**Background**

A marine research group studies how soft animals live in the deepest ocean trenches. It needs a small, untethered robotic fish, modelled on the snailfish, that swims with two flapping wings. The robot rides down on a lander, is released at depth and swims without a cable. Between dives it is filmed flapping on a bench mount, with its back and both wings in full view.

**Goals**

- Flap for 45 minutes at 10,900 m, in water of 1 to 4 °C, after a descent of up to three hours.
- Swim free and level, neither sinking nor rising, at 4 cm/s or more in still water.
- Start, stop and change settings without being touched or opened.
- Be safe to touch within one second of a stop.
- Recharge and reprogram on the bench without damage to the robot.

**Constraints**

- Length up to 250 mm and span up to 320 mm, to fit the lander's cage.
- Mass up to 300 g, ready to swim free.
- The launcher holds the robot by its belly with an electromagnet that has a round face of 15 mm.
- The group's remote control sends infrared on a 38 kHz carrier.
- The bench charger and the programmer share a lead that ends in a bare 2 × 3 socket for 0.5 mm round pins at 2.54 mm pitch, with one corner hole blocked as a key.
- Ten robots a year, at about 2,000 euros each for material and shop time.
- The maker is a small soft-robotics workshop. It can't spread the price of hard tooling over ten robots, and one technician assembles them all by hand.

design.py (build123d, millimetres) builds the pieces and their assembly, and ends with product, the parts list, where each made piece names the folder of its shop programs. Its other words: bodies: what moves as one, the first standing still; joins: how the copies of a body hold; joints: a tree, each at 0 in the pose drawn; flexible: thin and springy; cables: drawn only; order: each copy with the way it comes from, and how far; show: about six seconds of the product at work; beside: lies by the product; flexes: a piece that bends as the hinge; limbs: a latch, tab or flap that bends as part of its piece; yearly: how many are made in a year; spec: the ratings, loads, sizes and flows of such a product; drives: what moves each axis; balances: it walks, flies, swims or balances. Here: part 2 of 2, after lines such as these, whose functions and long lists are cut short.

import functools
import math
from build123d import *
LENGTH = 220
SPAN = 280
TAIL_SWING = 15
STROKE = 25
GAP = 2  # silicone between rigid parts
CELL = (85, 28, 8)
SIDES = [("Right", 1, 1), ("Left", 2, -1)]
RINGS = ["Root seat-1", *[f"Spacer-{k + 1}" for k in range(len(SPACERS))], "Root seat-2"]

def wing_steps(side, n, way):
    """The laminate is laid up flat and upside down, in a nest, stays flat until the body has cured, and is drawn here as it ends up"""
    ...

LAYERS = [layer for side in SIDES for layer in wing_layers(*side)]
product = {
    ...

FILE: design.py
    "order": [{"group": "controller", "steps": [{"put": ["Controller board-1"]}, {"put": ["Service header-1"], "from": [0, 0, -1], "travel": 10},
                                                {"put": ["Infrared receiver-1"], "from": [0, 0, 1], "travel": 10}]},
              {"group": "multiplier", "steps": [{"put": ["Multiplier board-1"]}, {"put": ["Bleed resistor-1"], "from": [0, 0, 1], "travel": 10}]},
              {"put": ["Cell-1"]},
              *[{"put": [ring], "from": [1, 0, 0], "travel": CELL[0] + GAP} for ring in RINGS],
              # Boards and transformer are tacked to their spacers with the body's silicone, wired, tried at low voltage, washed and primed
              {"put": ["@controller"], "from": [-1, 0, 0], "travel": 10},
              {"put": ["@multiplier"], "from": [1, 0, 0], "travel": 40},
              {"put": ["Boost board-1", "Flyback board-1"], "from": [0, 0, 1], "travel": 20},
              {"put": ["Transformer core-1", "Transformer winding-1"], "from": [0, 0, 1], "travel": 20},
              {"put": ["Ground contact-1", "Release target-1"], "from": [0, 0, -1], "travel": 10},
              *[step for side in SIDES for step in wing_steps(*side)],
              # The lid clamps both roots. The body is poured round all this, and not pushed on
              {"put": ["Body-1"], "from": [0, 0, -1], "travel": 30},
              # Once it has cured the splints come off: the membranes curl the frames and draw into their saddles, and each curl is set to the gauge
              # Nothing is live until the plug goes in
              {"group": "plug", "steps": [{"put": ["Arming link-1"]}, {"put": ["Seal plug-1"], "from": [0, 0, -1], "travel": 10}]},
              {"put": ["@plug"], "from": [0, 0, -1], "travel": 10},
              {"put": ["Vent pin-1"], "from": [0, 0, -1], "travel": 10},
              # The float is primed and taped. For a free swim it is pressed onto the clean, dry back, and its top is sanded until the robot hovers level
              {"group": "float", "steps": [{"put": ["Float-1"]}, {"put": ["Float tape-1"], "from": [0, 0, -1], "travel": 10}]},
              {"put": ["@float"], "from": [0, 0, 1], "travel": 20}],
    "show": [{"move": {"left flap": flap, "right flap": flap, **{layer["name"]: flap for layer in LAYERS}, "tail": sway * TAIL_SWING / 3}, "seconds": 0.5}
             for flap, sway in 3 * [(STROKE, 1), (0, 0), (STROKE, -1), (0, 0)]],
    "spec": {"size": [LENGTH, SPAN, None], "grams": 150, "volts": 3.7, "watts": 2, "run_hours": 0.75, "depth_m": 10900},
}
